**Background**

Survey crews map farmland, quarries and power lines from fields without a runway. They need a small electric swept-wing survey UAV that flies a stored route, triggers a downward camera and fits in an estate car. About 30 aircraft a year are wanted.

**Goals**

- Carry 0.5 kg of payload, including the crews' camera: body 60 x 60 x 40 mm, lens 44 mm across and 25 mm long, four M3 threads on a 48 mm square.
- Cruise at about 18 m/s for 40 minutes, and stay controllable up to 25 m/s.
- Be rigged by one person in ten minutes, with no wing wiring to connect by hand.
- Hold control and telemetry links on every heading.

**Constraints**

- Span at most 2.2 m; no packed piece longer than 1.5 m.
- Take-off mass 4.0 kg.
- Launch from the crews' rail, which pulls with 220 N over 3 m, or from a bungee. Both use a ring of wire up to 6 mm thick, which must let go by itself.
- Land on grass. Stopped blades must clear 30 mm of turf, with the aircraft level or lying on one wing.
- Withstand 4 g in gusts and turns.
- Work in air from −10 to +40 °C, and stand in the sun with its skin at 60 °C.
- Tolerate drizzle and wet grass.
- On the ground, a person must be able to take the supply off all propulsion, whatever the autopilot does.

**Design reasoning**

**What 220 N over 3 m demands of the wing**

The mass target is 4.0 kg, but I estimate just under 4.6 kg. I size the loads for 5.1 kg, which adds a whole payload as reserve.

- Launch energy: 220 N x 3 m = 660 J. At 5.1 kg that gives √(2 x 660 / 5.1) = 16 m/s before drag.
- A span of 2.0 m with chords of 467, 276 and 146 mm at root, crank and tip gives about 0.53 m². With a lift coefficient of 0.9, stall is √(50 / (0.61 x 0.53 x 0.9)) = 13 m/s. The launch is 1.2 times that.
- At 4 g, each half of the aircraft carries 5.1 x 9.81 x 4 / 2 = 100 N.

**Layout: short enough to pack, high enough to land**

| Choice | Taken | Alternative | Why it loses |
|---|---|---|---|
| Pitch control | Tailless, 3.7° washout, elevons | Tailplane on a boom | It needs 0.5 x 0.53 x 0.31 / 0.8 = 0.10 m² at 0.8 m. With this nose a one-piece fuselage is about 1.57 m long, over the limit |
| Thrust | Two 190 mm pushers | One pusher of equal disc area | It is 269 mm across. At the same height and keel its tip is 156 − 134 = 22 mm off the ground |
| Landing | Fixed blades over a deep keel | Folding blades on a bare belly | Turning blades reach 27 mm below the belly, so a late go-around would strike |
| Shells | Printed, with ribs and ducts inside | Moulded laminate | Many moulds for 30 aircraft, and the ribs and bays still have to be bonded in |

Two motors also give yaw by unequal thrust, so the fin needs no rudder.

The propeller axes stand 156 mm above the sole and the discs reach down 95 mm, so 61 mm remains. With a wing down, the runner at 848 mm off centre touches at 6.9° of bank. The clearance is then 156 cos 6.9° − 155 sin 6.9° − 95 = 41 mm.

**Carbon tubes in a shell that grows**

A 20 x 17 mm carbon joiner, 600 mm long, carries both wings. A 12 x 10 mm spar takes over outboard, and both pass through two solid ribs at 200 and 285 mm off centre.

- Joiner at 4 g: 92 N x 384 mm / 375 mm³ = 94 MPa.
- Spar at the outer solid rib: 57 N x 362 mm / 88 mm³ = 235 MPa, ignoring help from the skin.

PA12 grows about 0.11 mm per metre and kelvin, and carbon hardly at all. Over 45 K an 830 mm spar and its shell differ by 4 mm. Each spar and longeron is therefore glued in one 40 mm band and slides elsewhere. The joiner is never glued.

**A wing that connects itself**

A pointed pin stands 22 mm out of the root and lines up the wing first. The screw tab (15.5 mm) and the connector's guide pins (8.5 mm) follow. The fuselage socket floats 1 mm each way, so its contacts carry no wing load. One M4 screw per wing, under the top cover, finishes the joint.

**Launch hook and longerons**

The hook opens aft, so a slack ring slides off; its 7 mm gap takes the 6 mm wire. Its recess takes the pull on a front face of 6 x 2 mm: 220 / 12 = 18 MPa on the nylon. Two longerons carry the pull across the nose joint. About 15 mm of each seat holds glue: 220 / (2 x π x 6 x 15) = 0.4 MPa.

**Drives and control surfaces**

Each propeller sits directly on a 300 W outrunner with two ball bearings. At 1,100 rpm/V, 22 A gives 0.19 N m; the rated point is 0.15 N m at 13,500 rpm. The 114 mm pitch then advances 225 x 0.114 = 25.7 m/s.

| Surface, each wing | Air moment at 25 m/s, estimated | Servo, rated | Ratio |
|---|---|---|---|
| Flap, two halves on one rod | 130 N mm | 360 N mm | 2.8 |
| Inner elevon | 90 N mm | 360 N mm | 4 |
| Outer elevon | 45 N mm | 360 N mm | 8 |

Every servo turns further than its surface, the flap's most, which adds torque. Both elevons of a wing turn on one 2 mm stainless wire in eyes reamed to 2.05 mm. Only the lug nearest each horn locates an elevon sideways, with 0.3 mm of play; the others have 1.6 mm for the prints' scatter.

**Energy, balance and heat**

With a lift-to-drag ratio of 10 and 55% drive efficiency, cruise takes 45 N / 10 x 18 / 0.55 = 147 W, plus 11 W for electronics. Using 80% of a 148 Wh pack gives about 45 minutes.

The pack's bay is 75 mm longer than the pack, and five foam buffers fill the rest. Moving one 15 mm buffer shifts the balance by 0.88 x 15 / 4.6 = 3 mm. The bay leaves 6 mm above the pack for swelling.

Air enters each nacelle through a top vent, passes the motor mount and leaves round the motor. The motor controller sits on an aluminium cover in the airstream, which is its heat sink.

**Pieces and processes at thirty a year**

| Pieces | Material | Process | What it asks of the shape |
|---|---|---|---|
| Fuselage, wing, fin, nacelles, control surfaces, skid | PA12 | Sintered, painted | Joints to fit the printer; ways out for powder |
| Bulkheads, trays, shelf | Plywood | Laser-cut, varnished | Flat, 3 mm |
| Launch hook | Aluminium 6061-T6 | Laser-cut, edge-tapped | One 6 mm profile |
| Controller covers | Aluminium 5052-H32 | Laser-cut | Flat, 1 mm |
| Servo covers, camera plate | Phenolic laminate | Laser-cut | Flat |
| Motor mounts | Aluminium 6061-T6 | Milled | Cuts from the front, radial threads in a jig |
| Horns, propeller adapters, spinner nuts, pitot probe | Aluminium 6061-T6 | Turned; horns and nuts also milled | Round stock |
| Incidence pins, torque rods | Aluminium 7075-T6 | Turned or cut from bar | Drawn diameter kept |
| Hinge wires, pushrods | Stainless steel 304 | Cut and threaded | Straight |
| Clevis pins | Stainless steel 303 | Turned | One chucking |
| Power board | FR4 | Four-layer circuit board, varnished | Flat, 1.6 mm |
| Buffers, autopilot pad | Foam | Laser-cut | Flat |

Joiner, spars, longerons, motors, propellers, servos, battery, radios and connectors are bought.

**Leads and aerials**

Power runs by XT60 to a varnished board, then through the root plugs to each controller. Servo leads run in a 10 mm duct behind the spar. Loops let servos and controllers be plugged in below the wing.

Each radio has one aerial lying in the tail cone and one upright in the keel, so their nulls do not coincide.

The arming button opens the supply of both drives without the autopilot. The servos stay live.

**Assembly and service**

1. Bond the bulkheads, longerons, tail cone, nose and skid to the centre body, then fit the fin.
2. Fit the power board, trays, autopilot and camera.
3. Bond each wing's panels and nacelle, hang the surfaces, and slide in the torque rod and hinge wire.
4. Fit servos, linkages, motor and controller.
5. Slide the wings on, fit propellers and battery, balance, and close the cover.

Servos, controllers and motors come out by screws. The hinge wire is threaded for a puller.

**Check against the brief**

| Target | Verdict |
|---|---|
| 30 a year | Met: no piece needs a mould or die |
| Span 2.2 m | Met: 2.00 m |
| Packed piece 1.5 m | Met: fuselage with fin and probe 1.33 m |
| Mass 4.0 kg | Missed: just under 4.6 kg, estimated |
| Payload 0.5 kg | Camera fits: holes on a 48 mm square, a 45 mm hole for the 44 mm lens, 3 mm from lens to window. Flight with 0.5 kg to be tested: see balance below |
| 18 m/s for 40 minutes | To be tested: 45 minutes estimated |
| Control to 25 m/s | Servo torque met; flutter to be tested |
| 4 g | Not shown: the tubes' 94 and 235 MPa must be compared with the supplier's strength, and ribs and bonds worked out; they also need a proof load |
| 220 N launch, self-release | To be tested, with pitch during the pull |
| Blades over 30 mm turf | Met: 61 mm level, 41 mm on one wing |
| Landing on grass | To be tested: the keel and its bond need a drop test |
| Temperature | Tube clearances met for 45 K, which covers −10 to 60 °C if the shells are bonded at 15 to 35 °C; equipment to be tested |
| Drizzle, wet grass | To be tested: drains and varnish are provided |
| Links on every heading | To be tested |
| Ten-minute rigging | To be tested; wing wiring connects itself |
| Propulsion cut-off | Met on the ground by the button |

Before release, the buyer must say whether the aircraft may take off at 4.6 kg. If not, moulded laminate must replace the printed wing and fuselage shells, which the model still has; whether that saves the 0.6 kg has to be worked out, and it brings back the cost of the moulds.

These weak spots stay open:

- With full payload and the battery right aft, the aircraft stays nose-heavy. By estimate it needs 15 of its 22° of elevon at 13 m/s. Whether the other 7° is enough for roll and flare has to be worked out; if not, the battery bay must move aft.
- Pin and eye play adds up to 0.22 mm on a 19.5 mm lever, or 0.65° at an elevon. Flutter must be calculated with this play before flights at 25 m/s.
- With a wing down, the linkages clear flat ground by only about 30 mm, so turf 30 mm high can brush them. A deeper runner must lift them.
- In flight, stopping the motors relies on the radio and the autopilot. The brief asks for a cut-off without the autopilot only on the ground; I have to ask the buyer whether flight needs one too.

design.py (build123d, millimetres) builds the pieces and their assembly, and ends with product, the parts list, where each made piece names the folder of its shop programs. Its other words: bodies: what moves as one, the first standing still; joins: how the copies of a body hold; joints: a tree, each at 0 in the pose drawn; loops: pins that close a linkage; cables: drawn only; order: each copy with the way it comes from, and how far; show: about six seconds of the product at work; yearly: how many are made in a year; spec: the ratings, loads, sizes and flows of such a product; drives: what moves each axis; tools: tool points with their payload; balances: it walks, flies, swims or balances. Part 1 of 4:

FILE: design.py
"""Swept-wing survey UAV: tailless, two pusher motors, four elevons, two split flaps, one fin.

x runs forward from the tail, y to the left wing, z up from a datum just under the belly; LIFT stands the whole on its skid.
The left wing is drawn; the right one is its mirror image."""
import functools
import math
from bisect import bisect
from collections import namedtuple

from build123d import *


X, Y, Z = Vector(1, 0, 0), Vector(0, 1, 0), Vector(0, 0, 1)
ON, UNDER = (Align.CENTER, Align.CENTER, Align.MIN), (Align.CENTER, Align.CENTER, Align.MAX)
GLUE = 0.1  # bond line on a face
SLIDE = 0.3  # on the diameter of a printed or laser-cut bore: running play, or room for glue
LEAD_IN = 0.5
POWDER_HOLE, DRAIN_D = 4.2, 3
# PA12 grows with heat and carbon does not. So each carbon tube is glued only in one short band, across one joint of the shells; in all its other seats it is dry and slides
BOND, DRY_SEAT, GROWTH = 20, 0.5, 0.005  # the band's reach to each side of its joint; play of the dry seats; the shell's change of length in 45 K

# ---- Wing. A station is its leading edge, trailing edge, upward side, and thickness and camber as parts of the chord.
Station = namedtuple("Station", "nose tail up thickness camber")
ROOT_Y, CRANK_Y, SPLIT_Y, TIP_Y = 48, 321, 689, 985  # the wing has a bonded joint at SPLIT_Y
ROOT = Station(Vector(777, ROOT_Y, 69), Vector(310, ROOT_Y, 68), Z, 0.13, 0.025)
CRANK = Station(Vector(580, CRANK_Y, 80), Vector(304, CRANK_Y, 76), Z, 0.125, 0.025)
TIP = Station(Vector(149, TIP_Y, 51), Vector(3, TIP_Y, 60), Z, 0.11, 0.015)  # 3.7 degrees of washout
REFLEX = 0.9  # the mean line crosses the chord here and rises to the trailing edge
EDGE = 1.0  # thickness of trailing edges
TIP_ROUND, TIP_RAKE = 17, 30  # width of the rounded tip, and how far its nose falls back
SKIN, RIB, END_RIB, RIB_RIM, WEB = 0.9, 1.0, 1.6, 4, 1.2
INNER_RIBS, MIDDLE_RIBS, TIP_RIBS = (70, 144, 200, 285), (385, 440, 570, 630), (722, 848, 892, 938)
TIE_RIBS = INNER_RIBS[-2:]  # spar and joiner both pass through these, which are solid between them
WINDOW_LENGTH = 70  # longest window in a rib
JOINER_X, JOINER_Z, JOINER_D, JOINER_BORE, JOINER_LENGTH = 480, 83, 20, 17, 600
SPAR_CHORD, SPAR_D, SPAR_BORE, SPAR_PLUG, SPAR_LENGTH = 0.29, 12, 10, 160, 830
SLEEVE = 1.1  # wall round a tube
DOWEL_CHORD, DOWEL_D, DOWEL_LENGTH = 0.62, 4, 24  # sets the twist at each panel joint
CONDUIT_CHORD, CONDUIT_D, CONDUIT_WALL, CONDUIT_FROM, CONDUIT_TO = 0.44, 10, 0.8, 68, 755  # tube for the servo leads
CONDUIT_DOORS, DOOR_LENGTH = (236, 518), 18  # its side is open at the bays that it passes
RUNNER_Y, RUNNER_THICK, RUNNER = TIP_RIBS[1], 3, [(220, 57), (162, 16), (136, 16), (122, 57)]  # keeps the outer linkage off the ground: x, z
WING_DRAIN = (500, 185)  # in the cell that opens into the nacelle
PIN_X, PIN_Z, PIN_D, PIN_LENGTH, PIN_PROUD = 690, 80, 6, 42, 22  # incidence pin: it is home across before the tab and the plug arrive
PIN_POINT, PIN_TIP, PIN_EDGE, ROOT_LEAD = 4, 2, 0.5, 1.5  # its point, and the lead-in of its bore, the tab and the tab's slot
TAB_X, TAB_Z, TAB_WIDTH, TAB_THICK, TAB_REACH, TAB_HOLE_Y = 610, 84, 20, 5, 15.5, 38  # root tab for the wing screw
PLUG_X, PLUG_Z, PLUG_LENGTH, PLUG_HEIGHT, PLUG_DEPTH, SOCKET_DEPTH = 524, 78, 32, 12, 8, 13  # wing connector
FLANGE_LENGTH, FLANGE_FACE, FLANGE_SEAT, FLANGE_HOLE = 51, 3.5, 5.5, 21  # its flange: depths from the mating face, holes from the middle
# One pin plan for plug and socket, on both wings: each contact's x from the middle. The small ones are twin pins, one above the other, on one solder tag
POWER_PINS, SMALL_PINS = {"+14.8 V": 4.5, "minus": 9}, {"throttle": -10.5, "flap": -8.5, "inner elevon": -6.5, "outer elevon": -4.5, "+6 V": -2, "0 V": 0.5}
PLUG_GUIDE, TAG_SIZE, TAG_PITCH = 13.5, (0.8, 10, 2), 2.4  # its guide pins; the plug's tags, each with eyes for four cores
FLOAT, FLOAT_D, FLOAT_RIM, FLOAT_PLAY = 1, 3.5, (7.5, 0.8), 0.2  # the socket floats on two bushes

# ---- Control surfaces
ELEVON_CHORD = 0.775  # hinge axis, as a part of the chord
FLAP_ROOT_X, FLAP_CRANK_X = 403, 370  # hinge axis at root and crank
INNER_FLAP, OUTER_FLAP = (ROOT_Y, 136), (194, 298)  # the cut-outs, from y to y
INNER_ELEVON, OUTER_ELEVON = (374, SPLIT_Y + 1.3), (SPLIT_Y - 1.3, 984)
ELEVON_END, FLAP_END, ELEVON_GAP, FLAP_GAP = 3, 1.6, 0.8, 1.5  # gaps at the ends and round the nose; the swept hinge swings an elevon's ends 1.4 sideways
FLAP_LUGS, ELEVON_LUGS = (62,), (398, 545, 668, 712, 835, 945)
FLAP_PLAYS, ELEVON_PLAYS = (0.8,), (1.6, 0.3, 1.6, 1.6, 0.3, 1.6)  # on each side of each lug: the one at its horn locates an elevon, the others take up the prints' scatter
LUG_WIDTH, ELEVON_EYE, FLAP_EYE, LUG_PLAY = 5, 5.4, 7.4, 0.8  # the lugs stand square to their hinge; diameters of their eyes, and play round them
LUG_SEATING, LUG_FLARE = 4.5, 2  # an elevon goes on along x, and this last way square to its hinge; its pockets flare from so far ahead of the axis
GUSSET = 16  # ties each lug to both skins
WIRE_D, WIRE_PLAY, WIRE_FROM, WIRE_LENGTH, WIRE_THREAD, WIRE_POINT = 2, 0.3, 365, 705, 6, 0.6  # elevon hinge wire, threaded for a puller
EYE_BORE = 2.05  # the wire runs in the nylon of the lugs and of the elevons' knuckles; the eyes of each piece are reamed in line
KNUCKLE, FUNNEL_D, FUNNEL_LENGTH = (-9, 13), 6, 3.5  # the solid round each lug's pocket, along the hinge, and its funnel for the wire
TORQUE_D, TORQUE_FROM, TORQUE_LENGTH, TORQUE_SCREWS = 5, 51, 256, (70, 158)  # flap rod and its cross screws
ELEVON_THROW, FLAP_THROW = 22, 20  # degrees

# ---- Servos and linkages, under the wing
BAY_REAR, BAY_FRONT, BAY_IN, BAY_OUT = -34, 20, -49, 13  # cover of a bay, from the servo's arm
ESC_OUT = 37  # the controller's bay is longer: its leads bend inside the opening
BAY_LEDGE, BAY_END, COVER_THICK, COVER_CORNER = 4, 8, 1, 4
BAY_SCREWS, ESC_SCREWS = ([(x, y) for x in (BAY_REAR + 5, BAY_FRONT - 5) for y in (BAY_IN + 4, out - 4)] for out in (BAY_OUT, ESC_OUT))
PILOT, PILOT_DEPTH, TAPPING_CLEAR = 1.7, 6.3, 2.5  # for 2.2 mm tapping screws
SERVO_LENGTH, SERVO_HEIGHT, SERVO_THICK, SERVO_SHAFT, SERVO_TOP = 30, 35, 10, 8, -4
SERVO_Z, SERVO_LUG, SERVO_LUGS = 6.5, 1.6, ((-26, -12), (12, -12))
ARM, BLADE, ARM_SLOT = 16, 2, (20, 4)
HORN_D, HORN_POST, HORN_PIN, HORN_LENGTH, HORN_THREAD = 7, 11, 17, 20, 4.5
CLEVIS_GAP, CLEVIS_WIDTH, CLEVIS_FORK, CLEVIS_LENGTH, CLEVIS_THREAD = 2.3, 4.8, 7, 14, 5.5
LINK_PIN, LINK_HOLE, PIN_HEAD, PIN_HEAD_THICK, PIN_GROOVE, PIN_GROOVE_WIDTH, PIN_TAIL = 1.97, 2, 3.5, 1, 1.5, 0.45, 1
ROD_D, ROD_THREAD, ELEVON_LINK, FLAP_LINK = 2, 10, 53, 102  # the links from pin to pin
# The horns: y on the hinge, distance behind it, grip of the screw
FLAP_HORN, INNER_HORN, OUTER_HORN = (255, 52, 5.5), (521, 6.5, 7.5), (793, 6.5, 7.5)
ESC_X, ESC_Y, ESC_SIZE, ESC_SHIFT = 544, 126, (24, 38, 8), 1.5
ESC_SUPPLY, ESC_SIGNAL, ESC_PHASES = 5.5, -6, (2, -3, -8)  # its sockets, across its ends
PH_SIZE, PH_DEPTH, PH_PROUD = (4.5, 7.8), 5.2, 1.6  # JST PH plug with three pins
BULLET_D, BULLET_DEPTH, BULLET_PROUD, PLUG_GRIP = 3.5, 6, 2.4, 0.04

# ---- Nacelle and drive
MOTOR_Y, MOTOR_Z = 168, 71
POD = [(298, 16.3, 54.7, 87.3), (314, 17.3, 53.7, 88.3), (336, 17.8, 53.2, 88.8), (360, 17.4, 53.8, 89.2),
       (384, 15.6, 55.2, 89.4), (404, 12.2, 57.8, 88.6), (420, 7.5, 62, 85)]  # x, half width, bottom, top
FLANGE_THICK, FLANGE = 0.9, [(309, 21.5), (340, 22), (370, 19), (395, 12), (411, 0)]  # x, half width
VENT_X, VENT_LENGTH, VENT_WIDTH = 371, 32, 12
BED, DUCT = (354, 18.3), (379, 11)  # the wing's notch for the motor and its wires: to x, half width
MOUNT_X, MOUNT_D, MOUNT_THICK, MOUNT_BORE = 332, 30, 16, 8
MOUNT_SCALLOP, MOUNT_SCALLOPS = 7, ((14, 45), (18.5, 180), (14, 315))  # ways for the air: radius, and centres as radius and angle from the top
LANDS, LAND_WIDTH, SHOULDER = (0, 135, 225), 8, 3  # the mount sits on three lands, and the air passes between them
MOUNT_SCREWS, MOUNT_THREAD, MOUNT_SEAT = (4, 12), 7, 18.3  # two M3 screws in each lower land, from the motor's base
BASE_VENT, BASE_VENT_AT = 4.5, 11.5  # the motor's base is a cross, open to the windings
MOTOR_HOLES = [(8, 0), (-8, 0), (0, 9.5), (0, -9.5)]  # the 16 x 19 cross of 28 mm motors, M3
MOTOR_D, MOTOR_LENGTH, MOTOR_BASE, SHAFT_D, SHAFT_END, SHAFT_FLAT = 28, 27, 5, 4, 35, 0.5
BEARINGS_AT = (2, 18)  # from the motor's base
HUB_X, HUB_D, HUB_THICK, PROP_D = 294, 15, 7, 190
PROP_PITCH, BLADE_ROWS = 114, [(5, 9, 4.5), (16, 12, 3), (30, 17, 2.2), (46, 18, 1.8), (62, 15.5, 1.4), (78, 11.5, 1.1), (90, 7, 0.9), (PROP_D / 2, 3.5, 0.7)]  # radius, chord, thickness
PROP_ANGLES = (6, 14)
ADAPTER_D, ADAPTER_LENGTH, ADAPTER_BORE, ADAPTER_SET, STUD_D, STUD_LENGTH, STUD_THREAD = 12, 10.5, 8, 3.5, 5, 13, 7.5
SPINNER_D, SPINNER_LENGTH, SPINNER_RIM, SPINNER_TIP, SPINNER_THREAD, SPINNER_BAR, SPINNER_BAR_D = 12, 15, 2, 2, 7, 11.2, 2
SPINNER_SPOT_D, SPINNER_SPOT = 3, 2.5  # a spot face at each end of the cross hole, and its distance from the axis

# ---- Fuselage. Rows: x, half width, belly, foot and top of the flat side, crown, and how far top and bottom flare into the wing
BODY = [(26, 16, 58, 73, 75, 90, 0, 0), (80, 23, 47, 70, 72, 95, 0, 0), (150, 30, 37, 67, 69, 98, 0, 0), (220, 34, 28, 65, 67, 101, 0, 0),
        (286, 38, 20, 63, 65, 103, 0, 0), (312, 48, 17, 66, 69, 104, 1, 0.8), (345, 48, 14, 62, 74, 105, 1, 0.55), (405, 48, 9, 56, 84, 108, 1, 0.15),
        (470, 48, 6, 52, 94, 111, 1, 0), (540, 48, 4, 50, 105, 115, 1, 0), (620, 48, 3, 49, 111, 118, 1, 0), (690, 48, 3, 50, 108, 118, 1, 0),
        (735, 48, 4, 52, 99, 117, 0.85, 0), (780, 48, 5, 56, 80, 115, 0.35, 0), (835, 47, 7, 59, 64, 114, 0, 0), (900, 45, 10, 60, 62, 112, 0, 0),
        (960, 42, 14, 60, 62, 109, 0, 0), (1010, 36, 19, 60, 62, 103, 0, 0), (1050, 28, 29, 60, 62, 93, 0, 0), (1079, 17, 42, 60, 61, 81, 0, 0),
        (1093, 9, 51, 60, 61, 70, 0, 0), (1100, 3.5, 57, 60, 61, 64, 0, 0)]
ROUND = [(1, 0), (1, 0.34), (0.9, 0.67), (0.67, 0.9), (0.34, 1), (0, 1)]  # control points of a quarter section
SADDLE = [(1, 0), (0.7, 0.02), (0.74, 0.5), (0.56, 0.95), (0.27, 1), (0, 1)]
CAP_X, TAIL_X, NOSE_X, TIP_X = BODY[0][0], 405, 772, BODY[-1][0]  # the fuselage has bonded joints at TAIL_X and NOSE_X
WALL, LID, ROOF, LEDGE, SEAM = 1.3, 1.1, 2, 5, 0.5  # ROOF: what the ledge under the cover adds to the wall
CAP_Z, CAP_D, CAP_END_D, CAP_SPIGOT, CAP_SEAT = 74, 32, 29, 26, 9
CAP_SCREW_X, CAP_SCREW_Y = 31, 14.6  # a screw on each side, just ahead of the cap's seam
AIR_OUTLET, AIR_INLET, AIR_INLET_X, AIR_INLET_Z = 14, 12, 716, 36  # cooling air: in by a flush hole under each wing root, out at the tail
BAFFLE_LENGTH, BAFFLE_Y, BAFFLE_Z = 50, 32, 45  # a wall behind each inlet keeps spray off the power board
TAIL_DRAIN, BODY_DRAINS, NOSE_DRAIN, LIMBER = 396, (412, 640, 710), 782, 6  # x of the drains in the belly; width of the gutter through the hoops
COVER = [(TAIL_X - 10, 25), (428, 46), (700, 46), (763, 39)]  # outline of the top cover: x, half width
NAIL_NOTCH, NAIL_NOTCH_R = (750, 44, 101), 7  # under the cover's left front corner
COVER_CORNER_R, COVER_SCREW_X, COVER_SCREW_Y, COVER_SEAT = 14, 734, 36, 94
COVER_HOLE = 2.9  # ISO 273 medium for M2.5, under the screws' heads
TONGUE_WIDTH, TONGUE_Z, TONGUE_LENGTH = 18, 101, 6
HATCH_Z, HATCH_FOOT_X, HATCH_TOP, HATCH_TIP_X, HATCH_CORNER = 74, 808, (776, 120), 1086, 12
SILL, LIP, SILL_FROM, SILL_TO = 2, 3, 813, 1048
EAR_X, EAR_Z, EAR_Y, EAR_SEAT = 824, 59, 41.5, 46  # the hatch's side screws
EAR_PLAY, EAR_LEAD = 0.25, 1.5  # between each ear and its boss, and the lead-in of both
MAGNET_X, MAGNET_D, MAGNET_THICK = 1060, 8, 3
PROBE_Z, PROBE_D, PROBE_BORE, PROBE_PROUD, PROBE_LENGTH, NOSE_SOLID_X = 60.5, 4, 2, 37, 72, 1076
STATIC_X, STATIC_Y = 1035, 21  # nipple of the static port in the left wall
PROBE_EDGES = (0.6, 0.4)  # chamfers at its mouth and for the hose

# ---- Skid: a keel that keeps the propellers' discs 61 off the ground, and 39 or more with a wing down; it has a grip and houses the upright aerials
KEEL = 85  # from the datum down to the sole
SOLE, KEEL_TOP = (-KEEL, 332, 620, 13), (26, 318, 710, 18)  # z, from x to x, half width; the top lies inside the fuselage
KEEL_WALL, SOLE_THICK, KEEL_WEBS, KEEL_PEGS, PEG_D = 1.2, 3, (TAIL_X, JOINER_X, 560), (450, 600), 6
PEG_SLOT = 8  # the rear peg locates the keel; the front one stands in a slot of this length, which takes up the prints' scatter
KEEL_SLOTS, KEEL_DRAINS = ((350, 402), (408, 440), (488, 552), (564, 592), (612, 660)), (398, 420, 515, 606)
GRIP_X, GRIP_Z, GRIP_SIZE, GRIP_Y = 470, -21, (76, 22), 9  # finger recesses under the centre of gravity

# ---- Launch hook under the nose, open aft for a bungee's ring of wire up to 6. A level cord points at the centre of gravity with the nose 7 degrees up
HOOK_X, HOOK_SEAT, HOOK_THICK, HOOK_PULL = 925, 17, 6, 220  # its throat, the floor of its recess; newtons for 16 m/s in 3 m
HOOK_BASE, HOOK_GAP, HOOK_LIP = 6, 7, 4  # from its seat downward
HOOK_REAR, HOOK_RAMP, HOOK_FRONT, HOOK_TOE = -12, 22, 40, 2.5  # from the throat forward; its height at the front
HOOK_SCREWS, HOOK_THREAD, HOOK_DRILL = (7, 21), 8, 10.5  # M3, from inside the nose
HOOK_WALL, HOOK_TOP, HOOK_WEB_Z = 3, HOOK_SEAT + 5, 30  # the hard point round the recess; a web across the belly carries it

# ---- Inside the fuselage
PLY = 3
REAR_FRAME = [(17, 16), (34, 28), (43, 47), (43, 78), (22, 95)]  # half outline of a bulkhead: y, z
FRONT_FRAME = [(19, 13), (35, 25), (43.5, 46), (43.5, 78), (22, 106)]
REAR_WINDOW, FRONT_WINDOW = (38, 28, 84), (54, 26, 92)  # width, from z to z
LONGERON_Y, LONGERON_Z, LONGERON_D, LONGERON_BORE, LONGERON_FROM, LONGERON_LENGTH = 36, 49, 6, 4, 392, 500
HOOPS, HOOP_THICK, HOOP_Y, HOOP_CORNER = (JOINER_X, 560, 658), 1.6, 32.2, 5.5
LOOM_Y, LOOM_Z = (35, 45.4), (54, 68)  # way for the leads through the hoops on each side
CORE_D = 1.1  # of a servo lead
# Each radio has two aerials at 90 degrees: one lies in the tail cone, and one hangs upright in the keel, below battery and carbon, where it sees the whole horizon
AERIAL_Y, AERIAL_Z, AERIAL_COLLAR, AERIALS = 27, 52, 7, ((7, 105), (5, 60))  # diameter, length: telemetry and control
KEEL_AERIALS_X, KEEL_AERIAL_SEAT, KEEL_AERIALS = (572, 625), 7.5, ((7, 80), (5, 60))
FLOOR_Z, FLOOR_FROM, FLOOR_TO, FLOOR_WIDTH, GUTTER_Z = 16, 418, 656, 50, 13  # 54 from the tray's top to joiner and deck: 6 for the pack to swell
FLOOR_WINDOWS, FLOOR_WINDOW_WIDTH = ((436, 479), (489, 532), (542, 585), (595, 638)), 26
FLOOR_SCREWS = [(x, side * y) for x, y in ((FLOOR_FROM + 8, 5), (FLOOR_TO - 8, 18)) for side in (-1, 1)]  # at the bay's ends, under the buffers
SUNK_D, SUNK_HEAD, SUNK_BELOW, SUNK_PILOT, SUNK_DEPTH = 2.5, 5, 0.5, 1.9, 9  # the heads lie below the tray's top; the rear pilot holes open into the keel
BATTERY_SIZE, STRAPS, STRAP_WIDTH, STRAP_THICK = (165, 60, 48), (505, 572), 20, 1.2
# The battery slides under the joiner to balance the payload. Foam buffers fill its bay; each one moved from behind it to the front takes the centre of gravity 3 aft
BAY_X, BUFFER, BUFFERS, BUFFERS_BEHIND, BUFFER_SIZE = 417, 15, 5, 1, (70, 37)
BATTERY_X = BAY_X + BUFFER * BUFFERS_BEHIND
STOP_THICK, STOP_Y, STOP_Z = 2.4, 18, 45  # a pair of buttresses at each end of the bay
STOPS = (BAY_X - STOP_THICK, BAY_X + BATTERY_SIZE[0] + BUFFER * BUFFERS)
BOARD_X, BOARD_Z, BOARD_LENGTH, BOARD_WIDTH, BOARD_THICK = 714, 25, 104, 60, 1.6  # the board's own x points aft, to the battery
BOARD_HOLES = [(x, y) for x in (-39, -4, 47) for y in (-25, 25)]
BOARD_POSTS = [(BOARD_X - x, y) for x, y in BOARD_HOLES]
Plug = namedtuple("Plug", "width length height pitch hole")
XT60, XT30 = Plug(8.2, 15.6, 15.6, 7.2, 4.5), Plug(5.2, 10.2, 10.4, 5, 2.7)  # AMASS board sockets
XT60_AT, XT30_AT = (44, 0), (26, 23.5)
SUPPLY_AT, SERVO_RAILS_AT, STOP_AT = (-42, 10), (-42, -9), (16, 5)  # JST XH plugs for the autopilot, the wings' servos and the arming button
DECK_X, DECK_Z, DECK_SIZE, DECK_ARM, PAD_THICK, PILOT_SIZE = 441, 73, (52, 44), 8, 4, (50, 34, 16)  # the deck bridges the battery's bay
DECK_SCREWS = [(x, y) for x in (432, 462) for y in (-35.5, 35.5)]
RADIO_X, RADIO_Y, RADIO_Z, RADIO_SIZE, RECEIVER_SIZE = 583, 45.5, 76, (26, 26, 10), (22, 14, 6)  # on pads on the side walls, from this height up
CAMERA_X, CAMERA_Z, CAMERA_SIZE, LENS_D, LENS_LENGTH = 864, 46, (60, 60, 40), 44, 25
PLATE_THICK, PLATE_SIZE, DAMPERS, DAMPER_D, DAMPER_HEIGHT = 2, (92, 60), (78, 40), 8, 8
CAMERA_HOLES, WINDOW_D, WINDOW_Z = (48, 48), 40, 16
SHELF_Z, SHELF_FROM, SHELF_TO, SHELF_WIDTH = 46, 925, 1015, 48
SHELF_SCREWS = [(x, y) for x in (SHELF_FROM + 6, SHELF_TO - 6) for y in (-17, 17)]
GNSS_X, GNSS_D, GNSS_HEIGHT, SENSOR_X, SENSOR_SIZE = 958, 44, 14, 998, (22, 18, 10)
NIPPLE, NIPPLES = 8, (7.5, 2.5)  # the sensor's: length, and heights of pitot and static
STATIC_Z = SHELF_Z + PLY + NIPPLES[1]
SWITCH_X, SWITCH_Z, SWITCH_Y, SWITCH_PANEL = 796, 64, 46.5, 3  # arming button, on the left side

# ---- Fin
FIN_ROOT = Station(Vector(365, 0, 85), Vector(59, 0, 85), Y, 0.08, 0)
FIN_TIP = Station(Vector(16, 0, 311), Vector(-187, 0, 325), Y, 0.07, 0)
FIN_ROUND, FIN_SPLIT_Z, FIN_RIBS = 4, 220, (145, 182, 255, 288)  # the fin has a bonded joint at FIN_SPLIT_Z
FIN_SPAR_CHORD, FIN_SPAR_D, FIN_SPAR_BORE, FIN_SPAR_Z, FIN_SPAR_LENGTH = 0.3, 8, 6, 62, 400
FIN_DOWELS, FIN_SCREW_X, FIN_SEAT, FIN_NUT_Z = ((125, 97), (-8, FIN_SPLIT_Z)), 180, 92, 100.5
FIN_VENT_X, FIN_VENT_Z = 90, 105  # the hollow fin breathes and drains into the tail cone by a hole through its floor and the crown under it; the hole's top
# These pieces lean in the printer to fit its room, by so many degrees
INNER_LEAN, MIDDLE_LEAN, FIN_LEAN = 48, 45, 26


# ======== Lofts and plain tools

def rod(start, way, d, length):
    return Solid.make_cylinder(d / 2, length, Plane(start, z_dir=way))


def cone(start, way, d0, d1, length):
    return Solid.make_cone(d0 / 2, d1 / 2, length, Plane(start, z_dir=way))


def bore(mouth, way, d, depth, lead=LEAD_IN):
    """A hole from its mouth inward, with a lead-in."""
    way = Vector(way)
    return rod(mouth - way, way, d, depth + 1) + cone(mouth - way, way, d + 2 * (lead + 1), d, lead + 1)


def end_room(free):
    """Beyond the end of a tube or wire that slides over this length, for the shell to shrink in the cold."""
    return round(0.5 + GROWTH * free, 1)


def tube_seats(start, way, d, length, joint):
    """For a carbon tube: the band that is glued, about the joint at that distance from its start, and the wider dry seats on both sides of it."""
    middle = Vector(start) + way * joint
    return rod(middle - way * BOND, way, d + SLIDE, 2 * BOND) + [rod(middle + out * BOND, out, d + DRY_SEAT, free + end_room(free) - BOND) for out, free in ((-way, joint), (way, length - joint))]


def block(x0, x1, y0, y1, z0, z1, at=Plane.XY):
    return Solid.make_box(x1 - x0, y1 - y0, z1 - z0, Plane(at.from_local_coords((x0, y0, z0)), at.x_dir, at.z_dir))


def span_plane(y):
    """The plane at y, sketched in x and z; it faces -y."""
    return Plane.XZ.offset(-y)


def fair(points):
    return Edge.make_spline(points, parameters=list(range(len(points))))


def closed(*edges):
    """A wire of curves, with a straight line from the end of each to the start of the next."""
    ends = [(a @ 1, b @ 0) for a, b in zip(edges, (*edges[1:], edges[0]))]
    return Wire([e for edge, (p, q) in zip(edges, ends) for e in ((edge, Edge.make_line(p, q)) if (p - q).length > 1e-6 else (edge,))])


def foil_point(panel, t, s, side):
    """On a panel, t of the way from its first station to its second and s of the chord back: on top (1), beneath (-1) or on the mean line (0)."""
    half = 5 * (0.2969 * math.sqrt(s) - 0.126 * s - 0.3516 * s**2 + 0.2843 * s**3 - 0.1036 * s**4)  # NACA four-digit thickness
    mean = 8 * s * (1 - s) * (REFLEX - s)
    a, b = (e.nose + (e.tail - e.nose) * s + e.up * ((e.tail - e.nose).length * (e.camber * mean + side * e.thickness * half) + side * s * EDGE / 2) for e in panel)
    return a + (b - a) * t


def foil_points(panel, t, inset=0.0):
    """Round the section from the trailing edge and back, inset from the skin; a hollow ends short of the edge."""
    end, points = 0.93 if inset > 0 else 1, []
    at = lambda u: foil_point(panel, t, end * (1 - math.cos(u * math.pi / 2)), math.copysign(1, u))
    chord = (foil_point(panel, t, 1, 0) - foil_point(panel, t, 0, 0)).normalized()
    swept = max(1.5, 1 / (panel[1].nose - panel[0].nose).normalized().cross(chord).length) if inset else 0  # keeps the wall's thickness at a swept nose
    for k in range(-12, 13):
        way, up = (at(k / 12 + 1e-4) - at(k / 12 - 1e-4)).normalized(), panel[0].up
        points.append(at(k / 12) + (chord * way.dot(up) * swept - up * way.dot(chord)) * inset)
    return points


def panel_body(panel, t0, t1, inset=0.0):
    return Solid.make_loft([closed(fair(foil_points(panel, t, inset))) for t in (t0, t1)], ruled=True)


def panel_tip(panel, out, width, rake):
    """The rounded end of a panel."""
    wires, first, last = [], panel[0], panel[1]
    for turn in (0, 20, 40, 60, 80):
        rise, full = width * math.sin(math.radians(turn)), math.cos(math.radians(turn))
        nose, tail = (b + (b - a) * (rise / (b - a).dot(out)) for a, b in zip(first[:2], last[:2]))
        station = last._replace(nose=nose + (tail - nose).normalized() * rake * (1 - full), tail=tail, thickness=last.thickness * full)
        wires.append(closed(fair(foil_points((station, station), 1))))
    return Solid.make_loft(wires)


def ruled_point(panel, out, level, s, side=0):
    """On a panel, at this level along its span, which runs the way out."""
    a, b = (foil_point(panel, t, s, side) for t in (0, 1))
    return a + (b - a) * ((level - a.dot(out)) / (b - a).dot(out))


def wing_panel(y):
    return (ROOT, CRANK) if y < CRANK_Y else (CRANK, TIP)


def chord_point(y, s, side=0):
    return ruled_point(wing_panel(y), Y, y, s, side)


def wing_point(x, y, side=0):
    nose, tail = chord_point(y, 0).X, chord_point(y, 1).X
    return chord_point(y, (nose - x) / (nose - tail), side)


def wing_body(y0, y1, inset=0.0):
    panel = wing_panel((y0 + y1) / 2)
    return panel_body(panel, *((y - panel[0].nose.Y) / (panel[1].nose.Y - panel[0].nose.Y) for y in (y0, y1)), inset)


def line_at(axis, y):
    return axis.position + axis.direction * ((y - axis.position.Y) / axis.direction.Y)


def line_through(a, b):
    return Axis(a, b - a)


def swept_mouth(axis, y, d, way):
    """The lead-in of a bore along a swept axis, where it enters the face at y going outboard (1) or inboard (-1)."""
    rims = ((-0.2, d / 2 + LEAD_IN + 0.2), (LEAD_IN + 0.2, d / 2 - 0.2))
    return Solid.make_loft([Wire([Edge.make_ellipse(r / axis.direction.Y, r, Plane(line_at(axis, y + way * deep), X, Y))]) for deep, r in rims], ruled=True)


def body_row(x):
    """The fuselage's row at x, on curves through BODY that never overshoot it."""
    k = min(max(bisect([r[0] for r in BODY], x) - 1, 0), len(BODY) - 2)
    rate = lambda j: [(v - u) / (BODY[j + 1][0] - BODY[j][0]) for u, v in zip(BODY[j], BODY[j + 1])]
    slope = lambda j: [2 * p * q / (p + q) if p * q > 0 else 0 for p, q in zip(rate(max(j - 1, 0)), rate(min(j, len(BODY) - 2)))]
    h = BODY[k + 1][0] - BODY[k][0]
    t = (x - BODY[k][0]) / h
    return [(1 + 2 * t) * (1 - t) ** 2 * a + t * (1 - t) ** 2 * h * p + t * t * (3 - 2 * t) * b + t * t * (t - 1) * h * q
            for a, b, p, q in zip(BODY[k], BODY[k + 1], slope(k), slope(k + 1))]


def body_arch(x, half, foot, crown, flare):
    """Points from one side over the crown (or under the belly) to the other."""
    net = [[a + (b - a) * flare for a, b in zip(p, q)] for p, q in zip(ROUND, SADDLE)]
    quarter = [[sum(math.comb(5, i) * (k / 8) ** i * (1 - k / 8) ** (5 - i) * net[i][j] for i in range(6)) for j in (0, 1)] for k in range(9)]
    return [Vector(x, half * u, foot + (crown - foot) * v) for u, v in quarter + [(-u, v) for u, v in quarter[-2::-1]]]


def body_section(x, inset=0.0, roof=0.0):
    _, half, belly, foot, top, crown, flare, under = body_row(x)
    if inset:
        inset *= math.hypot(1, (body_row(x + 1)[5] - body_row(x - 1)[5]) / 2)
        solid = min(max((22 - (top - foot)) / 16, 0), 1) * (x < TAIL_X)  # the thin end of the wing fillet stays solid
        half -= inset + 6 * solid * flare
        flare, under = (v * (1 - 0.4 * solid) for v in (flare, under))
        belly, foot, top, crown = belly + inset, foot + inset * under, top - inset * flare - roof, crown - inset - roof
    return closed(fair(body_arch(x, half, top, crown, flare)), fair(body_arch(x, half, foot, belly, under)[::-1]))


@functools.cache
def fuselage(x0, x1, inset=0.0, roof=0.0):
    """The fuselage from x0 to x1, or the room inside it. Its sections crowd toward the nose."""
    count, crowd = (41, 1) if x0 < TAIL_X - 20 else (23, 1.3) if x1 > HATCH_FOOT_X else (21, 1)
    return Solid.make_loft([body_section(x1 - (x1 - x0) * (1 - k / (count - 1)) ** crowd, inset, roof) for k in range(count)])


def half_width(x, z):
    """Of the nose, above its widest line."""
    _, half, _, _, top, crown, flare, _ = body_row(x)
    arch = body_arch(x, half, top, crown, flare)
    a, b = next(pair for pair in zip(arch, arch[1:]) if pair[1].Z >= z)
    return a.Y + (b.Y - a.Y) * (z - a.Z) / (b.Z - a.Z)


def pod(inset=0.0):
    rows = POD[:-2] if inset else POD
    return Solid.make_loft([Wire([Edge.make_ellipse(half - inset, (z1 - z0) / 2 - inset, Plane((x, MOTOR_Y, (z0 + z1) / 2), Y, X))]) for x, half, z0, z1 in rows])


def mirrored(piece):
    with BuildPart() as other:
        add(mirror(piece, Plane.XZ, mode=Mode.PRIVATE))
    return other.part


def leaning(piece, angle):
    with BuildPart() as tilted:
        add(piece.rotate(Axis.Y, angle))
    return tilted.part


# ======== Axes

SPAR = line_through(chord_point(CRANK_Y, SPAR_CHORD), chord_point(TIP_Y, SPAR_CHORD))
ELEVON_AXIS = line_through(chord_point(CRANK_Y, ELEVON_CHORD), chord_point(TIP_Y, ELEVON_CHORD))
FLAP_AXIS = line_through(wing_point(FLAP_ROOT_X, ROOT_Y), wing_point(FLAP_CRANK_X, CRANK_Y))
CONDUIT = line_through(chord_point(CRANK_Y, CONDUIT_CHORD), chord_point(TIP_Y, CONDUIT_CHORD))
INNER_CONDUIT = Axis(CONDUIT.position, Y)
FIN = (FIN_ROOT, FIN_TIP)
FIN_SPAR = line_through(foil_point(FIN, 0, FIN_SPAR_CHORD, 0), foil_point(FIN, 1, FIN_SPAR_CHORD, 0))
FIN_SPAR_FOOT = FIN_SPAR.position + FIN_SPAR.direction * ((FIN_SPAR_Z - FIN_SPAR.position.Z) / FIN_SPAR.direction.Z)
FIN_SPAR_JOINT = (FIN_SPLIT_Z - FIN_SPAR_Z) / FIN_SPAR.direction.Z
Hinge = namedtuple("Hinge", "axis d eye gap end lugs plays")
ELEVON_HINGE = Hinge(ELEVON_AXIS, WIRE_D, ELEVON_EYE, ELEVON_GAP, ELEVON_END, ELEVON_LUGS, ELEVON_PLAYS)
FLAP_HINGE = Hinge(FLAP_AXIS, TORQUE_D, FLAP_EYE, FLAP_GAP, FLAP_END, FLAP_LUGS, FLAP_PLAYS)


def hinge_plane(axis, y):
    """On the axis at y: x forward, y along the hinge, z up."""
    forward = axis.direction.cross(Z).normalized()
    return Plane(line_at(axis, y), forward, forward.cross(axis.direction))


def bay_plane(near, along):
    """The outer face of a bay's cover, flush under the wing, with its y along the given way."""
    forward, middle = along.cross(Z).normalized(), (BAY_IN + BAY_OUT) / 2
    rear, front = (wing_point(p.X, p.Y, -1) for p in (near + forward * x + along * middle for x in (BAY_REAR, BAY_FRONT)))
    x_dir = (front - rear - along * (front - rear).dot(along)).normalized()
    origin = rear - x_dir * BAY_REAR
    return Plane(origin + along * (near - origin).dot(along), x_dir, x_dir.cross(along))


def at(plane, x=0.0, y=0.0, z=0.0, way=None):
    """The plane moved to its own x, y, z; with way, its z points along that direction of its own."""
    origin = plane.from_local_coords((x, y, z))
    return Plane(origin, plane.x_dir, plane.z_dir if way is None else plane.from_local_coords(way) - plane.origin)


Linkage = namedtuple("Linkage", "hinge head horn horn_pin bay arm_pin link")


def linkage(axis, y, behind, grip, length):
    """A servo's four-bar, square to the hinge: the seats of the horn and its screw, the bay, both pins, and the link from the horn forward."""
    hinge = hinge_plane(axis, y)
    spot = hinge.from_local_coords((-behind, 0, 0))
    top = wing_point(spot.X, spot.Y, 1).Z - spot.Z - 0.5
    horn_pin, ahead = hinge.from_local_coords((-behind, 0, top - grip - HORN_PIN)), length - behind
    for _ in range(5):
        bay = bay_plane(hinge.from_local_coords((ahead, 0, 0)), axis.direction)
        arm_pin = bay.from_local_coords((0, 0, SERVO_Z - ARM))
        ahead += length - (arm_pin - horn_pin).length
    way = (arm_pin - horn_pin).normalized()
    return Linkage(hinge, at(hinge, -behind, 0, top), at(hinge, -behind, 0, top - grip), horn_pin, bay, arm_pin, Plane(horn_pin, way, way.cross(axis.direction)))


def servo_angle(link, angle):
    """How far the servo turns for this angle of its surface; both about the hinge's way outboard, so that a positive angle lifts the trailing edge."""
    pin = link.bay.to_local_coords(link.hinge.origin + (link.horn_pin - link.hinge.origin).rotate(Axis((0, 0, 0), link.hinge.y_dir), angle))
    dx, dz, length = pin.X, pin.Z - SERVO_Z, (link.arm_pin - link.horn_pin).length
    reach = math.hypot(dx, dz)
    return math.degrees(math.atan2(-dx, -dz) - math.acos((ARM**2 + reach**2 - length**2) / (2 * ARM * reach)))


LINKS = FLAP_DRIVE, INNER_DRIVE, OUTER_DRIVE = (
    linkage(FLAP_AXIS, *FLAP_HORN, FLAP_LINK), linkage(ELEVON_AXIS, *INNER_HORN, ELEVON_LINK), linkage(ELEVON_AXIS, *OUTER_HORN, ELEVON_LINK))
ESC_BAY = bay_plane(wing_point(ESC_X, ESC_Y, -1), (wing_point(ESC_X, ESC_Y, -1) - wing_point(ESC_X, ESC_Y + BAY_IN, -1)).normalized())
TORQUE_START = hinge_plane(FLAP_AXIS, TORQUE_FROM)
TORQUE_SEAT = -5.5  # heads of the flaps' cross screws, below the axis
MOTOR = Plane((MOUNT_X, MOTOR_Y, MOTOR_Z), Z, -X)  # the motor's base: x up, z aft
MOUNT_SCREW_WAYS = [X.rotate(Axis.Z, angle) for angle in LANDS[1:]]
SPAR_START = SPAR.position - SPAR.direction * SPAR_PLUG
WING_DOWELS = [chord_point(y, DOWEL_CHORD) for y in (CRANK_Y, SPLIT_Y)]


# ======== Wing

def nose_radius(hinge, y):
    centre = line_at(hinge.axis, y)
    return (wing_point(centre.X, y, 1).Z - wing_point(centre.X, y, -1).Z) / 2


def nose_arc(hinge, centre, r, start):
    """An arc about the swept hinge as the plane of a rib cuts it, from start (radians from the top) round the front."""
    turns = [start + (math.pi - 2 * start) * k / 6 for k in range(7)]
    return [centre + X * (r * math.sin(t) / hinge.axis.direction.Y) + Z * (r * math.cos(t)) for t in turns]


def cove(hinge, y0, y1, grow=0.0):
    """What a control surface takes out of the wing: a hollow round its nose, between two blunt lips."""
    wires = []
    for y in (y0 - grow, y1 + grow):
        r, gap = nose_radius(hinge, y), hinge.gap + grow
        arc = nose_arc(hinge, line_at(hinge.axis, y), r + gap, math.asin((r / 3 + 1.1 + gap) / (r + gap)))
        corners = [arc[-1], arc[-1] - Z * 30, arc[-1] - Z * 30 - X * 130, arc[0] + Z * 30 - X * 130, arc[0] + Z * 30, arc[0]]
        wires.append(Wire([fair(arc), *(Edge.make_line(p, q) for p, q in zip(corners, corners[1:]))]))
    return Solid.make_loft(wires, ruled=True)


def lug(hinge, y, width=LUG_WIDTH, play=0.0, swing=(0,)):
    """A hinge lug that stands back from the cove, square to the hinge; with play and swing, the room that it sweeps."""
    plane, r = hinge_plane(hinge.axis, y), (hinge.eye + play) / 2
    reach = nose_radius(hinge, y) + hinge.gap + SKIN / 2 + 3 * play
    with BuildPart() as eye:
        with BuildSketch(Plane(plane.origin, plane.x_dir, plane.y_dir)):
            Circle(r)
            for angle in swing:
                Rectangle(reach, 2 * r, rotation=angle, align=(Align.MIN, Align.CENTER))
        extrude(amount=width / 2, both=True)
    return eye.part


def lug_pocket(hinge, y, throw):
    """In a surface, for the lug at y. Its cheeks are square to the hinge, so their play stays the same through the swing; the inboard one flares to let the lug in."""
    half, reach = LUG_WIDTH / 2 + hinge.plays[hinge.lugs.index(y)], 2 * nose_radius(hinge, y) + hinge.eye
    flare = (reach - LUG_FLARE) * -hinge.axis.direction.X / hinge.axis.direction.Y
    with BuildPart() as pocket:
        add(lug(hinge, y, 2 * reach, LUG_PLAY, (-throw - 3, 0, throw + 3)))
        with BuildSketch(hinge_plane(hinge.axis, y)):
            Polygon((-reach, -half), (LUG_FLARE, -half), (reach, -half - flare), (reach, half), (-reach, half), align=None)
        extrude(amount=reach, both=True, mode=Mode.INTERSECT)
    return pocket.part


def gussets(hinge):
    """Chordwise, from where each lug meets the cove."""
    roots = [(line_at(hinge.axis, y).X, nose_radius(hinge, y), at(hinge_plane(hinge.axis, y), nose_radius(hinge, y) + hinge.gap).origin.Y) for y in hinge.lugs]
    return [block(x, x + r + GUSSET, y - WEB, y + WEB, 0, 200) for x, r, y in roots]


def rib_windows(panel, out, level, solid, last):
    """Centre, length and height of each window of a rib."""
    nose, tail = (ruled_point(panel, out, level, s).X for s in (0, 1))
    chord, windows = nose - tail, []
    marks = [0.06, *sorted((nose - x + side * half) / chord for x, half in solid for side in (-1, 1)), last]
    for s0, s1 in zip(marks[::2], marks[1::2]):
        count = math.ceil((s1 - s0) * chord / WINDOW_LENGTH)
        for k in range(count):
            s, length = s0 + (s1 - s0) * (k + 0.5) / count, (s1 - s0) * chord / count - RIB_RIM
            height = (ruled_point(panel, out, level, s, 1) - ruled_point(panel, out, level, s, -1)).length - 2 * RIB_RIM
            if min(length, height) > POWDER_HOLE:
                windows.append((ruled_point(panel, out, level, s), length, height))
    return windows


def window_tools(windows, out, depth=2.5):
    return [Solid.extrude(Face(Wire([Edge.make_ellipse(length / 2, height / 2, Plane(centre - out * depth, X, out))])), out * 2 * depth) for centre, length, height in windows]


def conduit_axis(y):
    return INNER_CONDUIT if y < CRANK_Y else CONDUIT


def wing_windows(y):
    solid = [(JOINER_X, JOINER_D / 2 + 3)] if y <= INNER_RIBS[-1] else []
    if y in TIE_RIBS:
        solid = [((JOINER_X + line_at(SPAR, y).X) / 2, (line_at(SPAR, y).X - JOINER_X + JOINER_D) / 2 + 3)]
    elif SPAR_START.Y < y < (SPAR_START + SPAR.direction * SPAR_LENGTH).Y + 10:
        solid.append((line_at(SPAR, y).X, SPAR_D / 2 + 3))
    if CONDUIT_FROM < y < CONDUIT_TO:
        solid.append((line_at(conduit_axis(y), y).X, CONDUIT_D / 2 + 3))
    if y == ROOT_Y:
        solid += [(PLUG_X, FLANGE_LENGTH / 2 + 3), (TAB_X, TAB_WIDTH / 2 + 3)]
    if y <= INNER_RIBS[0]:
        solid.append((PIN_X, PIN_D + 1))
    return rib_windows(wing_panel(y), Y, y, solid, DOWEL_CHORD - 0.03 if y in (CRANK_Y, SPLIT_Y) else 0.7)


def bay_kind(servo):
    """The outboard edge and the screws of a servo's bay, or of the controller's."""
    return (BAY_OUT, BAY_SCREWS) if servo else (ESC_OUT, ESC_SCREWS)


def bay_frame(bay, servo=True):
    """What a bay adds inside the skin: a frame, a boss for each screw of the cover, and two for the servo on a bridge that joins both skins."""
    y, (out, screws) = SERVO_LUGS[0][1], bay_kind(servo)
    bridge = block(BAY_REAR - 1.5, BAY_FRONT + 1.5, y - WEB, y + WEB, 0, 60, bay) - block(BAY_REAR + BAY_LEDGE, BAY_FRONT - BAY_LEDGE, y - 2 * WEB, y + 2 * WEB, -1, SERVO_Z + SERVO_THICK / 2 + 0.5, bay)
    return [block(BAY_REAR - 1.5, BAY_FRONT + 1.5, BAY_IN - 1.5, out + 1.5, -6, COVER_THICK + 2, bay), *([bridge] if servo else []),
            *(rod(at(bay, x, y).origin, bay.z_dir, 5.5, COVER_THICK + PILOT_DEPTH + 1) for x, y in screws),
            *(rod(at(bay, x, y, SERVO_Z + SERVO_LUG / 2).origin, bay.z_dir, 6, 40) for x, y in SERVO_LUGS if servo)]


def cover_outline(out, play=0.0):
    with BuildSketch() as outline:
        with Locations(((BAY_REAR + BAY_FRONT) / 2, (BAY_IN + out) / 2)):
            RectangleRounded(BAY_FRONT - BAY_REAR + 2 * play, out - BAY_IN + 2 * play, COVER_CORNER + play)
    return outline.sketch


def bay_cuts(bay, servo=True):
    """The cover's recess, the opening and the pilot holes; the controller's opening notches the rib that it crosses."""
    out, screws = bay_kind(servo)
    return [Solid.extrude((at(bay, z=COVER_THICK) * cover_outline(out, SLIDE)).face(), bay.z_dir * -6),
            block(BAY_REAR + BAY_LEDGE, BAY_FRONT - BAY_LEDGE, BAY_IN + BAY_END, out - BAY_END, 0, COVER_THICK + (2.5 if servo else 2 * ESC_SIZE[2]), bay),
            *(rod(at(bay, x, y).origin, bay.z_dir, PILOT, COVER_THICK + PILOT_DEPTH) for x, y in screws),
            *(rod(at(bay, x, y, SERVO_Z).origin, bay.z_dir, PILOT, PILOT_DEPTH) for x, y in SERVO_LUGS if servo)]


def wing_room(y0, y1, ribs, ends):
    """The cells between a panel's ribs, opened to each other and through the end ribs."""
    with BuildPart() as room:
        add(wing_body(y0 + END_RIB, y1 - END_RIB, SKIN))
        add([block(-200, 900, y - RIB / 2, y + RIB / 2, 0, 200) for y in ribs], mode=Mode.SUBTRACT)
        add([tool for y in (*ribs, *ends) for tool in window_tools(wing_windows(y), Y)])
    return room.part


def collar(axis, y, d, length):
    return rod(line_at(axis, y) - axis.direction * length / 2, axis.direction, d + 2 * SLEEVE, length)

def along(axis, y0, y1, d):
    return rod(line_at(axis, y0), axis.direction, d, (y1 - y0) / axis.direction.Y)


def shear_web(axis, y0, y1, below=40):
    """Stands on the axis and joins both skins, so that they don't buckle; with below = 0, it hangs from the upper one."""
    return block(-SKIN / 2, SKIN / 2, 0, (y1 - y0) / axis.direction.Y, -below, 40, hinge_plane(axis, y0))


def spar_web(y0, y1):
    """Above and below the spar, and clear of it."""
    return shear_web(SPAR, y0, y1) - along(SPAR, y0 - 1, y1 + 1, SPAR_D + DRY_SEAT + SLIDE)


def conduit(axis, y0, y1):
    """The wall of the leads' tube, with its doors."""
    with BuildPart() as duct:
        add(along(axis, y0, y1, CONDUIT_D + 2 * CONDUIT_WALL))
        for y in CONDUIT_DOORS:
            if y0 < y < y1:
                add(block(-CONDUIT_D, -1.5, -DOOR_LENGTH / 2, DOOR_LENGTH / 2, -CONDUIT_D, CONDUIT_D, hinge_plane(axis, y)), mode=Mode.SUBTRACT)
    return duct.part


def joint_mouths(y, way):
    """Lead-ins for spar, dowel and leads in the face of a panel joint."""
    dowel = Axis(chord_point(y, DOWEL_CHORD), SPAR.direction)
    return [swept_mouth(axis, y, d, way) for axis, d in ((SPAR, SPAR_D + SLIDE), (dowel, DOWEL_D + SLIDE), (conduit_axis(y + way), CONDUIT_D))]


def on_wire(y, out):
    """On the elevons' axis, so far outboard of the lug at y."""
    return line_at(ELEVON_AXIS, y) + ELEVON_AXIS.direction * out


def lug_eyes(y0, y1):
    """Of the elevons' lugs between y0 and y1, with a lead-in toward the tip, where the wire comes from."""
    return [bore(on_wire(y, LUG_WIDTH / 2), -ELEVON_AXIS.direction, EYE_BORE, LUG_WIDTH + 1) for y in ELEVON_LUGS if y0 < y < y1]


def knuckle_eyes(y):
    """In an elevon, on both sides of the lug at y: a funnel leads the wire into the first, and a chamfer into the second."""
    inboard, cheek = -ELEVON_AXIS.direction, LUG_WIDTH / 2 + ELEVON_PLAYS[ELEVON_LUGS.index(y)]
    return [rod(on_wire(y, KNUCKLE[1]), inboard, EYE_BORE, KNUCKLE[1] - KNUCKLE[0] + 1), cone(on_wire(y, KNUCKLE[1] + 0.1), inboard, FUNNEL_D, WIRE_D, FUNNEL_LENGTH),
            cone(on_wire(y, 0.1 - cheek), inboard, EYE_BORE + 2 * LEAD_IN + 0.2, EYE_BORE - 0.2, LEAD_IN + 0.2)]


def dowel_boss(centre, way):
    return rod(centre - way * (DOWEL_LENGTH / 2 + 2), way, DOWEL_D + 3, DOWEL_LENGTH + 4)


def dowel_hole(centre, way):
    return rod(centre - way * (DOWEL_LENGTH / 2 + 0.5), way, DOWEL_D + SLIDE, DOWEL_LENGTH + 1)


def spar_bore():
    """The spar is glued across the joint at the crank only; it slides in the inner panel's sleeve, in the middle panel's collars and in the tip."""
    return tube_seats(SPAR_START, SPAR.direction, SPAR_D, SPAR_LENGTH, SPAR_PLUG)


def wire_bore(y0, y1):
    """Where the hinge wire passes a wall without bearing in it."""
    return along(ELEVON_AXIS, y0, y1, WIRE_D + WIRE_PLAY)


def torque_bore():
    return rod(at(TORQUE_START, y=-20).origin, FLAP_AXIS.direction, TORQUE_D + SLIDE, TORQUE_LENGTH + 21)


def motor_notch(play=0.0):
    return [block(200, x - play, MOTOR_Y - half + play, MOTOR_Y + half - play, 0, 200) for x, half in (BED, DUCT)]


def root_tab():
    """Takes the wing screw; its end is chamfered all round."""
    with BuildPart() as tab:
        with BuildSketch(span_plane(ROOT_Y + 1)):
            with Locations((TAB_X, TAB_Z)):
                Rectangle(TAB_WIDTH, TAB_THICK)
        extrude(amount=TAB_REACH + 1)
        chamfer(edges().group_by(Axis.Y)[0], ROOT_LEAD)
        with Locations((TAB_X, TAB_HOLE_Y, TAB_Z)):
            Hole(2.25)
    return tab.part


def plug_block(length, height, near, deep, way, side=1):
    """About the connector's axis, from near to deep behind the root face, outward (1) or inward (-1)."""
    return block(PLUG_X - length / 2, PLUG_X + length / 2, *sorted(side * (ROOT_Y + way * y) for y in (near, deep)), PLUG_Z - height / 2, PLUG_Z + height / 2)


def plug_screws(deep, way, side=1):
    return [Vector(PLUG_X + end * FLANGE_HOLE, side * (ROOT_Y + way * deep), PLUG_Z) for end in (-1, 1)]


def plug_seat(play, way, side=1):
    """What a connector half needs behind the root face: a box, and a boss for each of its screws."""
    return [plug_block(FLANGE_LENGTH + 2 * play + 3, PLUG_HEIGHT + 2 * play + 3, -1, FLANGE_SEAT + 1.5, way, side),
            *(rod(p, Y * way * side, 5.5, PILOT_DEPTH + 2) for p in plug_screws(FLANGE_SEAT, way, side))]


def plug_pocket(play, way, side=1):
    """The recess for its flange, the opening for its body, and the pilot holes."""
    return [plug_block(FLANGE_LENGTH + 2 * play, PLUG_HEIGHT + 2 * play, -1, FLANGE_SEAT, way, side), plug_block(PLUG_LENGTH + 2 * play, PLUG_HEIGHT + 2 * play, -1, PLUG_DEPTH, way, side),
            *(rod(p, Y * way * side, PILOT, PILOT_DEPTH + 1) for p in plug_screws(FLANGE_SEAT, way, side))]


@functools.cache
def inner_wing():
    """From the root to the crank, with the joiner's sleeve, two bays and the flaps' cut-outs. Spar and joiner overlap, and pass through two solid ribs."""
    joiner, pin = Vector(JOINER_X, ROOT_Y, JOINER_Z), Vector(PIN_X, ROOT_Y, PIN_Z)
    joiner_depth = JOINER_LENGTH / 2 - ROOT_Y + end_room(JOINER_LENGTH / 2)  # the two blind sleeves shut the joiner in
    with BuildPart() as room:
        add(wing_room(ROOT_Y, CRANK_Y, INNER_RIBS, (ROOT_Y, CRANK_Y)))
        add([cove(FLAP_HINGE, *span, SKIN + 0.3) for span in (INNER_FLAP, OUTER_FLAP)], mode=Mode.SUBTRACT)
        add([rod(joiner - Y * 5, Y, JOINER_D + SLIDE + 2 * SLEEVE, joiner_depth + 6.5),
             rod(SPAR_START - SPAR.direction * 3, SPAR.direction, SPAR_D + 2 * SLEEVE, SPAR_PLUG + 20),
             block(-WEB / 2, WEB / 2, 0, 2 * SPAR_PLUG, -40, 40, hinge_plane(SPAR, TIE_RIBS[0])), *gussets(FLAP_HINGE),
             conduit(INNER_CONDUIT, CONDUIT_FROM, CRANK_Y + 5), shear_web(INNER_CONDUIT, INNER_RIBS[0], CRANK_Y + 5, below=0),
             *(block(JOINER_X, line_at(SPAR, y).X + SPAR_D, y - WEB, y + WEB, 0, 200) for y in TIE_RIBS),
             rod(pin - Y * 5, Y, PIN_D + 5, INNER_RIBS[0] - ROOT_Y + 6), dowel_boss(WING_DOWELS[0], SPAR.direction),
             *(collar(FLAP_AXIS, y, TORQUE_D + 2, 10) for y in (INNER_FLAP[1], OUTER_FLAP[0])), collar(FLAP_AXIS, OUTER_FLAP[1], TORQUE_D + 2, 22),
             *plug_seat(SLIDE, 1),
             block(TAB_X - 1, TAB_X + 1, 0, INNER_RIBS[0], 0, 200), block(TAB_X - TAB_WIDTH / 2, TAB_X + TAB_WIDTH / 2, 0, INNER_RIBS[0] - 10, TAB_Z - 2, TAB_Z + 2),
             *bay_frame(FLAP_DRIVE.bay), *bay_frame(ESC_BAY, servo=False)], mode=Mode.SUBTRACT)
    with BuildPart() as wing:
        add(wing_body(ROOT_Y, CRANK_Y))
        add([cove(FLAP_HINGE, ROOT_Y - 2, INNER_FLAP[1]), cove(FLAP_HINGE, *OUTER_FLAP), *motor_notch()], mode=Mode.SUBTRACT)
        add([lug(FLAP_HINGE, y) for y in FLAP_LUGS])
        add(root_tab())
        add(room.part, mode=Mode.SUBTRACT)
        add([bore(joiner, Y, JOINER_D + SLIDE, joiner_depth), bore(pin, Y, PIN_D + SLIDE, PIN_LENGTH - PIN_PROUD),
             spar_bore(), dowel_hole(WING_DOWELS[0], SPAR.direction), torque_bore(), *plug_pocket(SLIDE, 1), along(INNER_CONDUIT, CONDUIT_FROM - 1, CRANK_Y + 5, CONDUIT_D),
             *bay_cuts(FLAP_DRIVE.bay), *bay_cuts(ESC_BAY, servo=False), rod(wing_point(*WING_DRAIN, -1) - Z, Z, DRAIN_D, 3), *joint_mouths(CRANK_Y, -1),
             *(swept_mouth(FLAP_AXIS, y, TORQUE_D + SLIDE, 1) for y in (INNER_FLAP[1], OUTER_FLAP[1])),
             *(cone(at(hinge_plane(FLAP_AXIS, y), y=-LUG_WIDTH / 2 - 0.1).origin, FLAP_AXIS.direction, TORQUE_D + SLIDE + 2 * LEAD_IN + 0.2, TORQUE_D, LEAD_IN + 0.25) for y in FLAP_LUGS)], mode=Mode.SUBTRACT)
    return wing.part


@functools.cache
def middle_wing():
    """From the crank to the split between the elevons. One web stands on the spar and one on the leads' tube."""
    with BuildPart() as room:
        add(wing_room(CRANK_Y, SPLIT_Y, MIDDLE_RIBS, (CRANK_Y, SPLIT_Y)))
        add(cove(ELEVON_HINGE, INNER_ELEVON[0], SPLIT_Y + 5, SKIN + 0.1), mode=Mode.SUBTRACT)
        add([*(collar(SPAR, y, SPAR_D, 14) for y in MIDDLE_RIBS), *(collar(SPAR, y, SPAR_D, 50) for y in (CRANK_Y, SPLIT_Y)),
             *(dowel_boss(p, SPAR.direction) for p in WING_DOWELS), collar(ELEVON_AXIS, INNER_ELEVON[0], WIRE_D + 2, 32),
             spar_web(CRANK_Y - 10, SPLIT_Y + 10), shear_web(CONDUIT, CRANK_Y - 10, SPLIT_Y + 10), conduit(CONDUIT, CRANK_Y - 10, SPLIT_Y + 10),
             *bay_frame(INNER_DRIVE.bay), *gussets(ELEVON_HINGE)], mode=Mode.SUBTRACT)
    with BuildPart() as wing:
        add(wing_body(CRANK_Y, SPLIT_Y))
        add(cove(ELEVON_HINGE, INNER_ELEVON[0], SPLIT_Y + 5), mode=Mode.SUBTRACT)
        add([lug(ELEVON_HINGE, y) for y in ELEVON_LUGS if y < SPLIT_Y])
        add(room.part, mode=Mode.SUBTRACT)
        add([spar_bore(), *(dowel_hole(p, SPAR.direction) for p in WING_DOWELS), *bay_cuts(INNER_DRIVE.bay), *lug_eyes(CRANK_Y, SPLIT_Y),
             wire_bore(on_wire(WIRE_FROM, -end_room(WIRE_LENGTH)).Y, INNER_ELEVON[0] + ELEVON_END),
             along(CONDUIT, CRANK_Y - 10, SPLIT_Y + 10, CONDUIT_D), *joint_mouths(CRANK_Y, 1), *joint_mouths(SPLIT_Y, -1), swept_mouth(ELEVON_AXIS, INNER_ELEVON[0], WIRE_D + WIRE_PLAY, -1)], mode=Mode.SUBTRACT)
    return wing.part


@functools.cache
def tip_wing():
    """From the split to the rounded tip; the hinge wire goes in through the tip, where a counterbore takes its puller."""
    spar_end = (SPAR_START + SPAR.direction * SPAR_LENGTH).Y
    with BuildPart() as room:
        add(wing_room(SPLIT_Y, TIP_Y, TIP_RIBS, (SPLIT_Y,)))
        add(cove(ELEVON_HINGE, SPLIT_Y - 5, TIP_Y + 5, SKIN + 0.1), mode=Mode.SUBTRACT)
        add([*(collar(SPAR, y, SPAR_D, 14) for y in TIP_RIBS if y < spar_end), collar(SPAR, SPLIT_Y, SPAR_D, 40),
             spar_web(SPLIT_Y - 10, TIP_RIBS[2]), shear_web(CONDUIT, SPLIT_Y - 10, CONDUIT_TO - 2), conduit(CONDUIT, SPLIT_Y - 10, CONDUIT_TO),
             block(RUNNER[-1][0], line_at(SPAR, RUNNER_Y).X, RUNNER_Y - WEB, RUNNER_Y + WEB, 0, 200),
             dowel_boss(WING_DOWELS[1], SPAR.direction), *bay_frame(OUTER_DRIVE.bay), *gussets(ELEVON_HINGE)], mode=Mode.SUBTRACT)
    with BuildPart() as wing:
        add(wing_body(SPLIT_Y, TIP_Y))
        add(cove(ELEVON_HINGE, SPLIT_Y - 5, OUTER_ELEVON[1]), mode=Mode.SUBTRACT)
        add(panel_tip((CRANK, TIP), Y, TIP_ROUND, TIP_RAKE))
        add([lug(ELEVON_HINGE, y) for y in ELEVON_LUGS if y > SPLIT_Y])
        with BuildSketch(span_plane(RUNNER_Y)):  # runner
            Polygon(*RUNNER[::-1], align=None)
            fillet(vertices().group_by(Axis.Y)[0], 12)
        extrude(amount=RUNNER_THICK / 2, both=True)
        add(room.part, mode=Mode.SUBTRACT)
        add([spar_bore(), dowel_hole(WING_DOWELS[1], SPAR.direction), wire_bore(OUTER_ELEVON[1] - ELEVON_END, TIP_Y + 2 * TIP_ROUND), *bay_cuts(OUTER_DRIVE.bay), *lug_eyes(SPLIT_Y, TIP_Y),
             along(CONDUIT, SPLIT_Y - 10, CONDUIT_TO + 1, CONDUIT_D), *joint_mouths(SPLIT_Y, 1),
             rod(line_at(ELEVON_AXIS, WIRE_FROM) + ELEVON_AXIS.direction * (WIRE_LENGTH - WIRE_THREAD), ELEVON_AXIS.direction, 2 * WIRE_D, 30)], mode=Mode.SUBTRACT)
    return wing.part


def surface_section(hinge, y, inset=0.0):
    centre, r, tail = line_at(hinge.axis, y), nose_radius(hinge, y), chord_point(y, 1).X
    tail += (centre.X - tail) * inset / r * 0.9
    upper, lower = ([wing_point(tail + (centre.X - tail) * k / 3, y, side) - Z * side * inset for k in range(4)] for side in (1, -1))
    return closed(fair(upper), fair(nose_arc(hinge, (upper[-1] + lower[-1]) / 2, r - inset, 0)), fair(lower[::-1]))
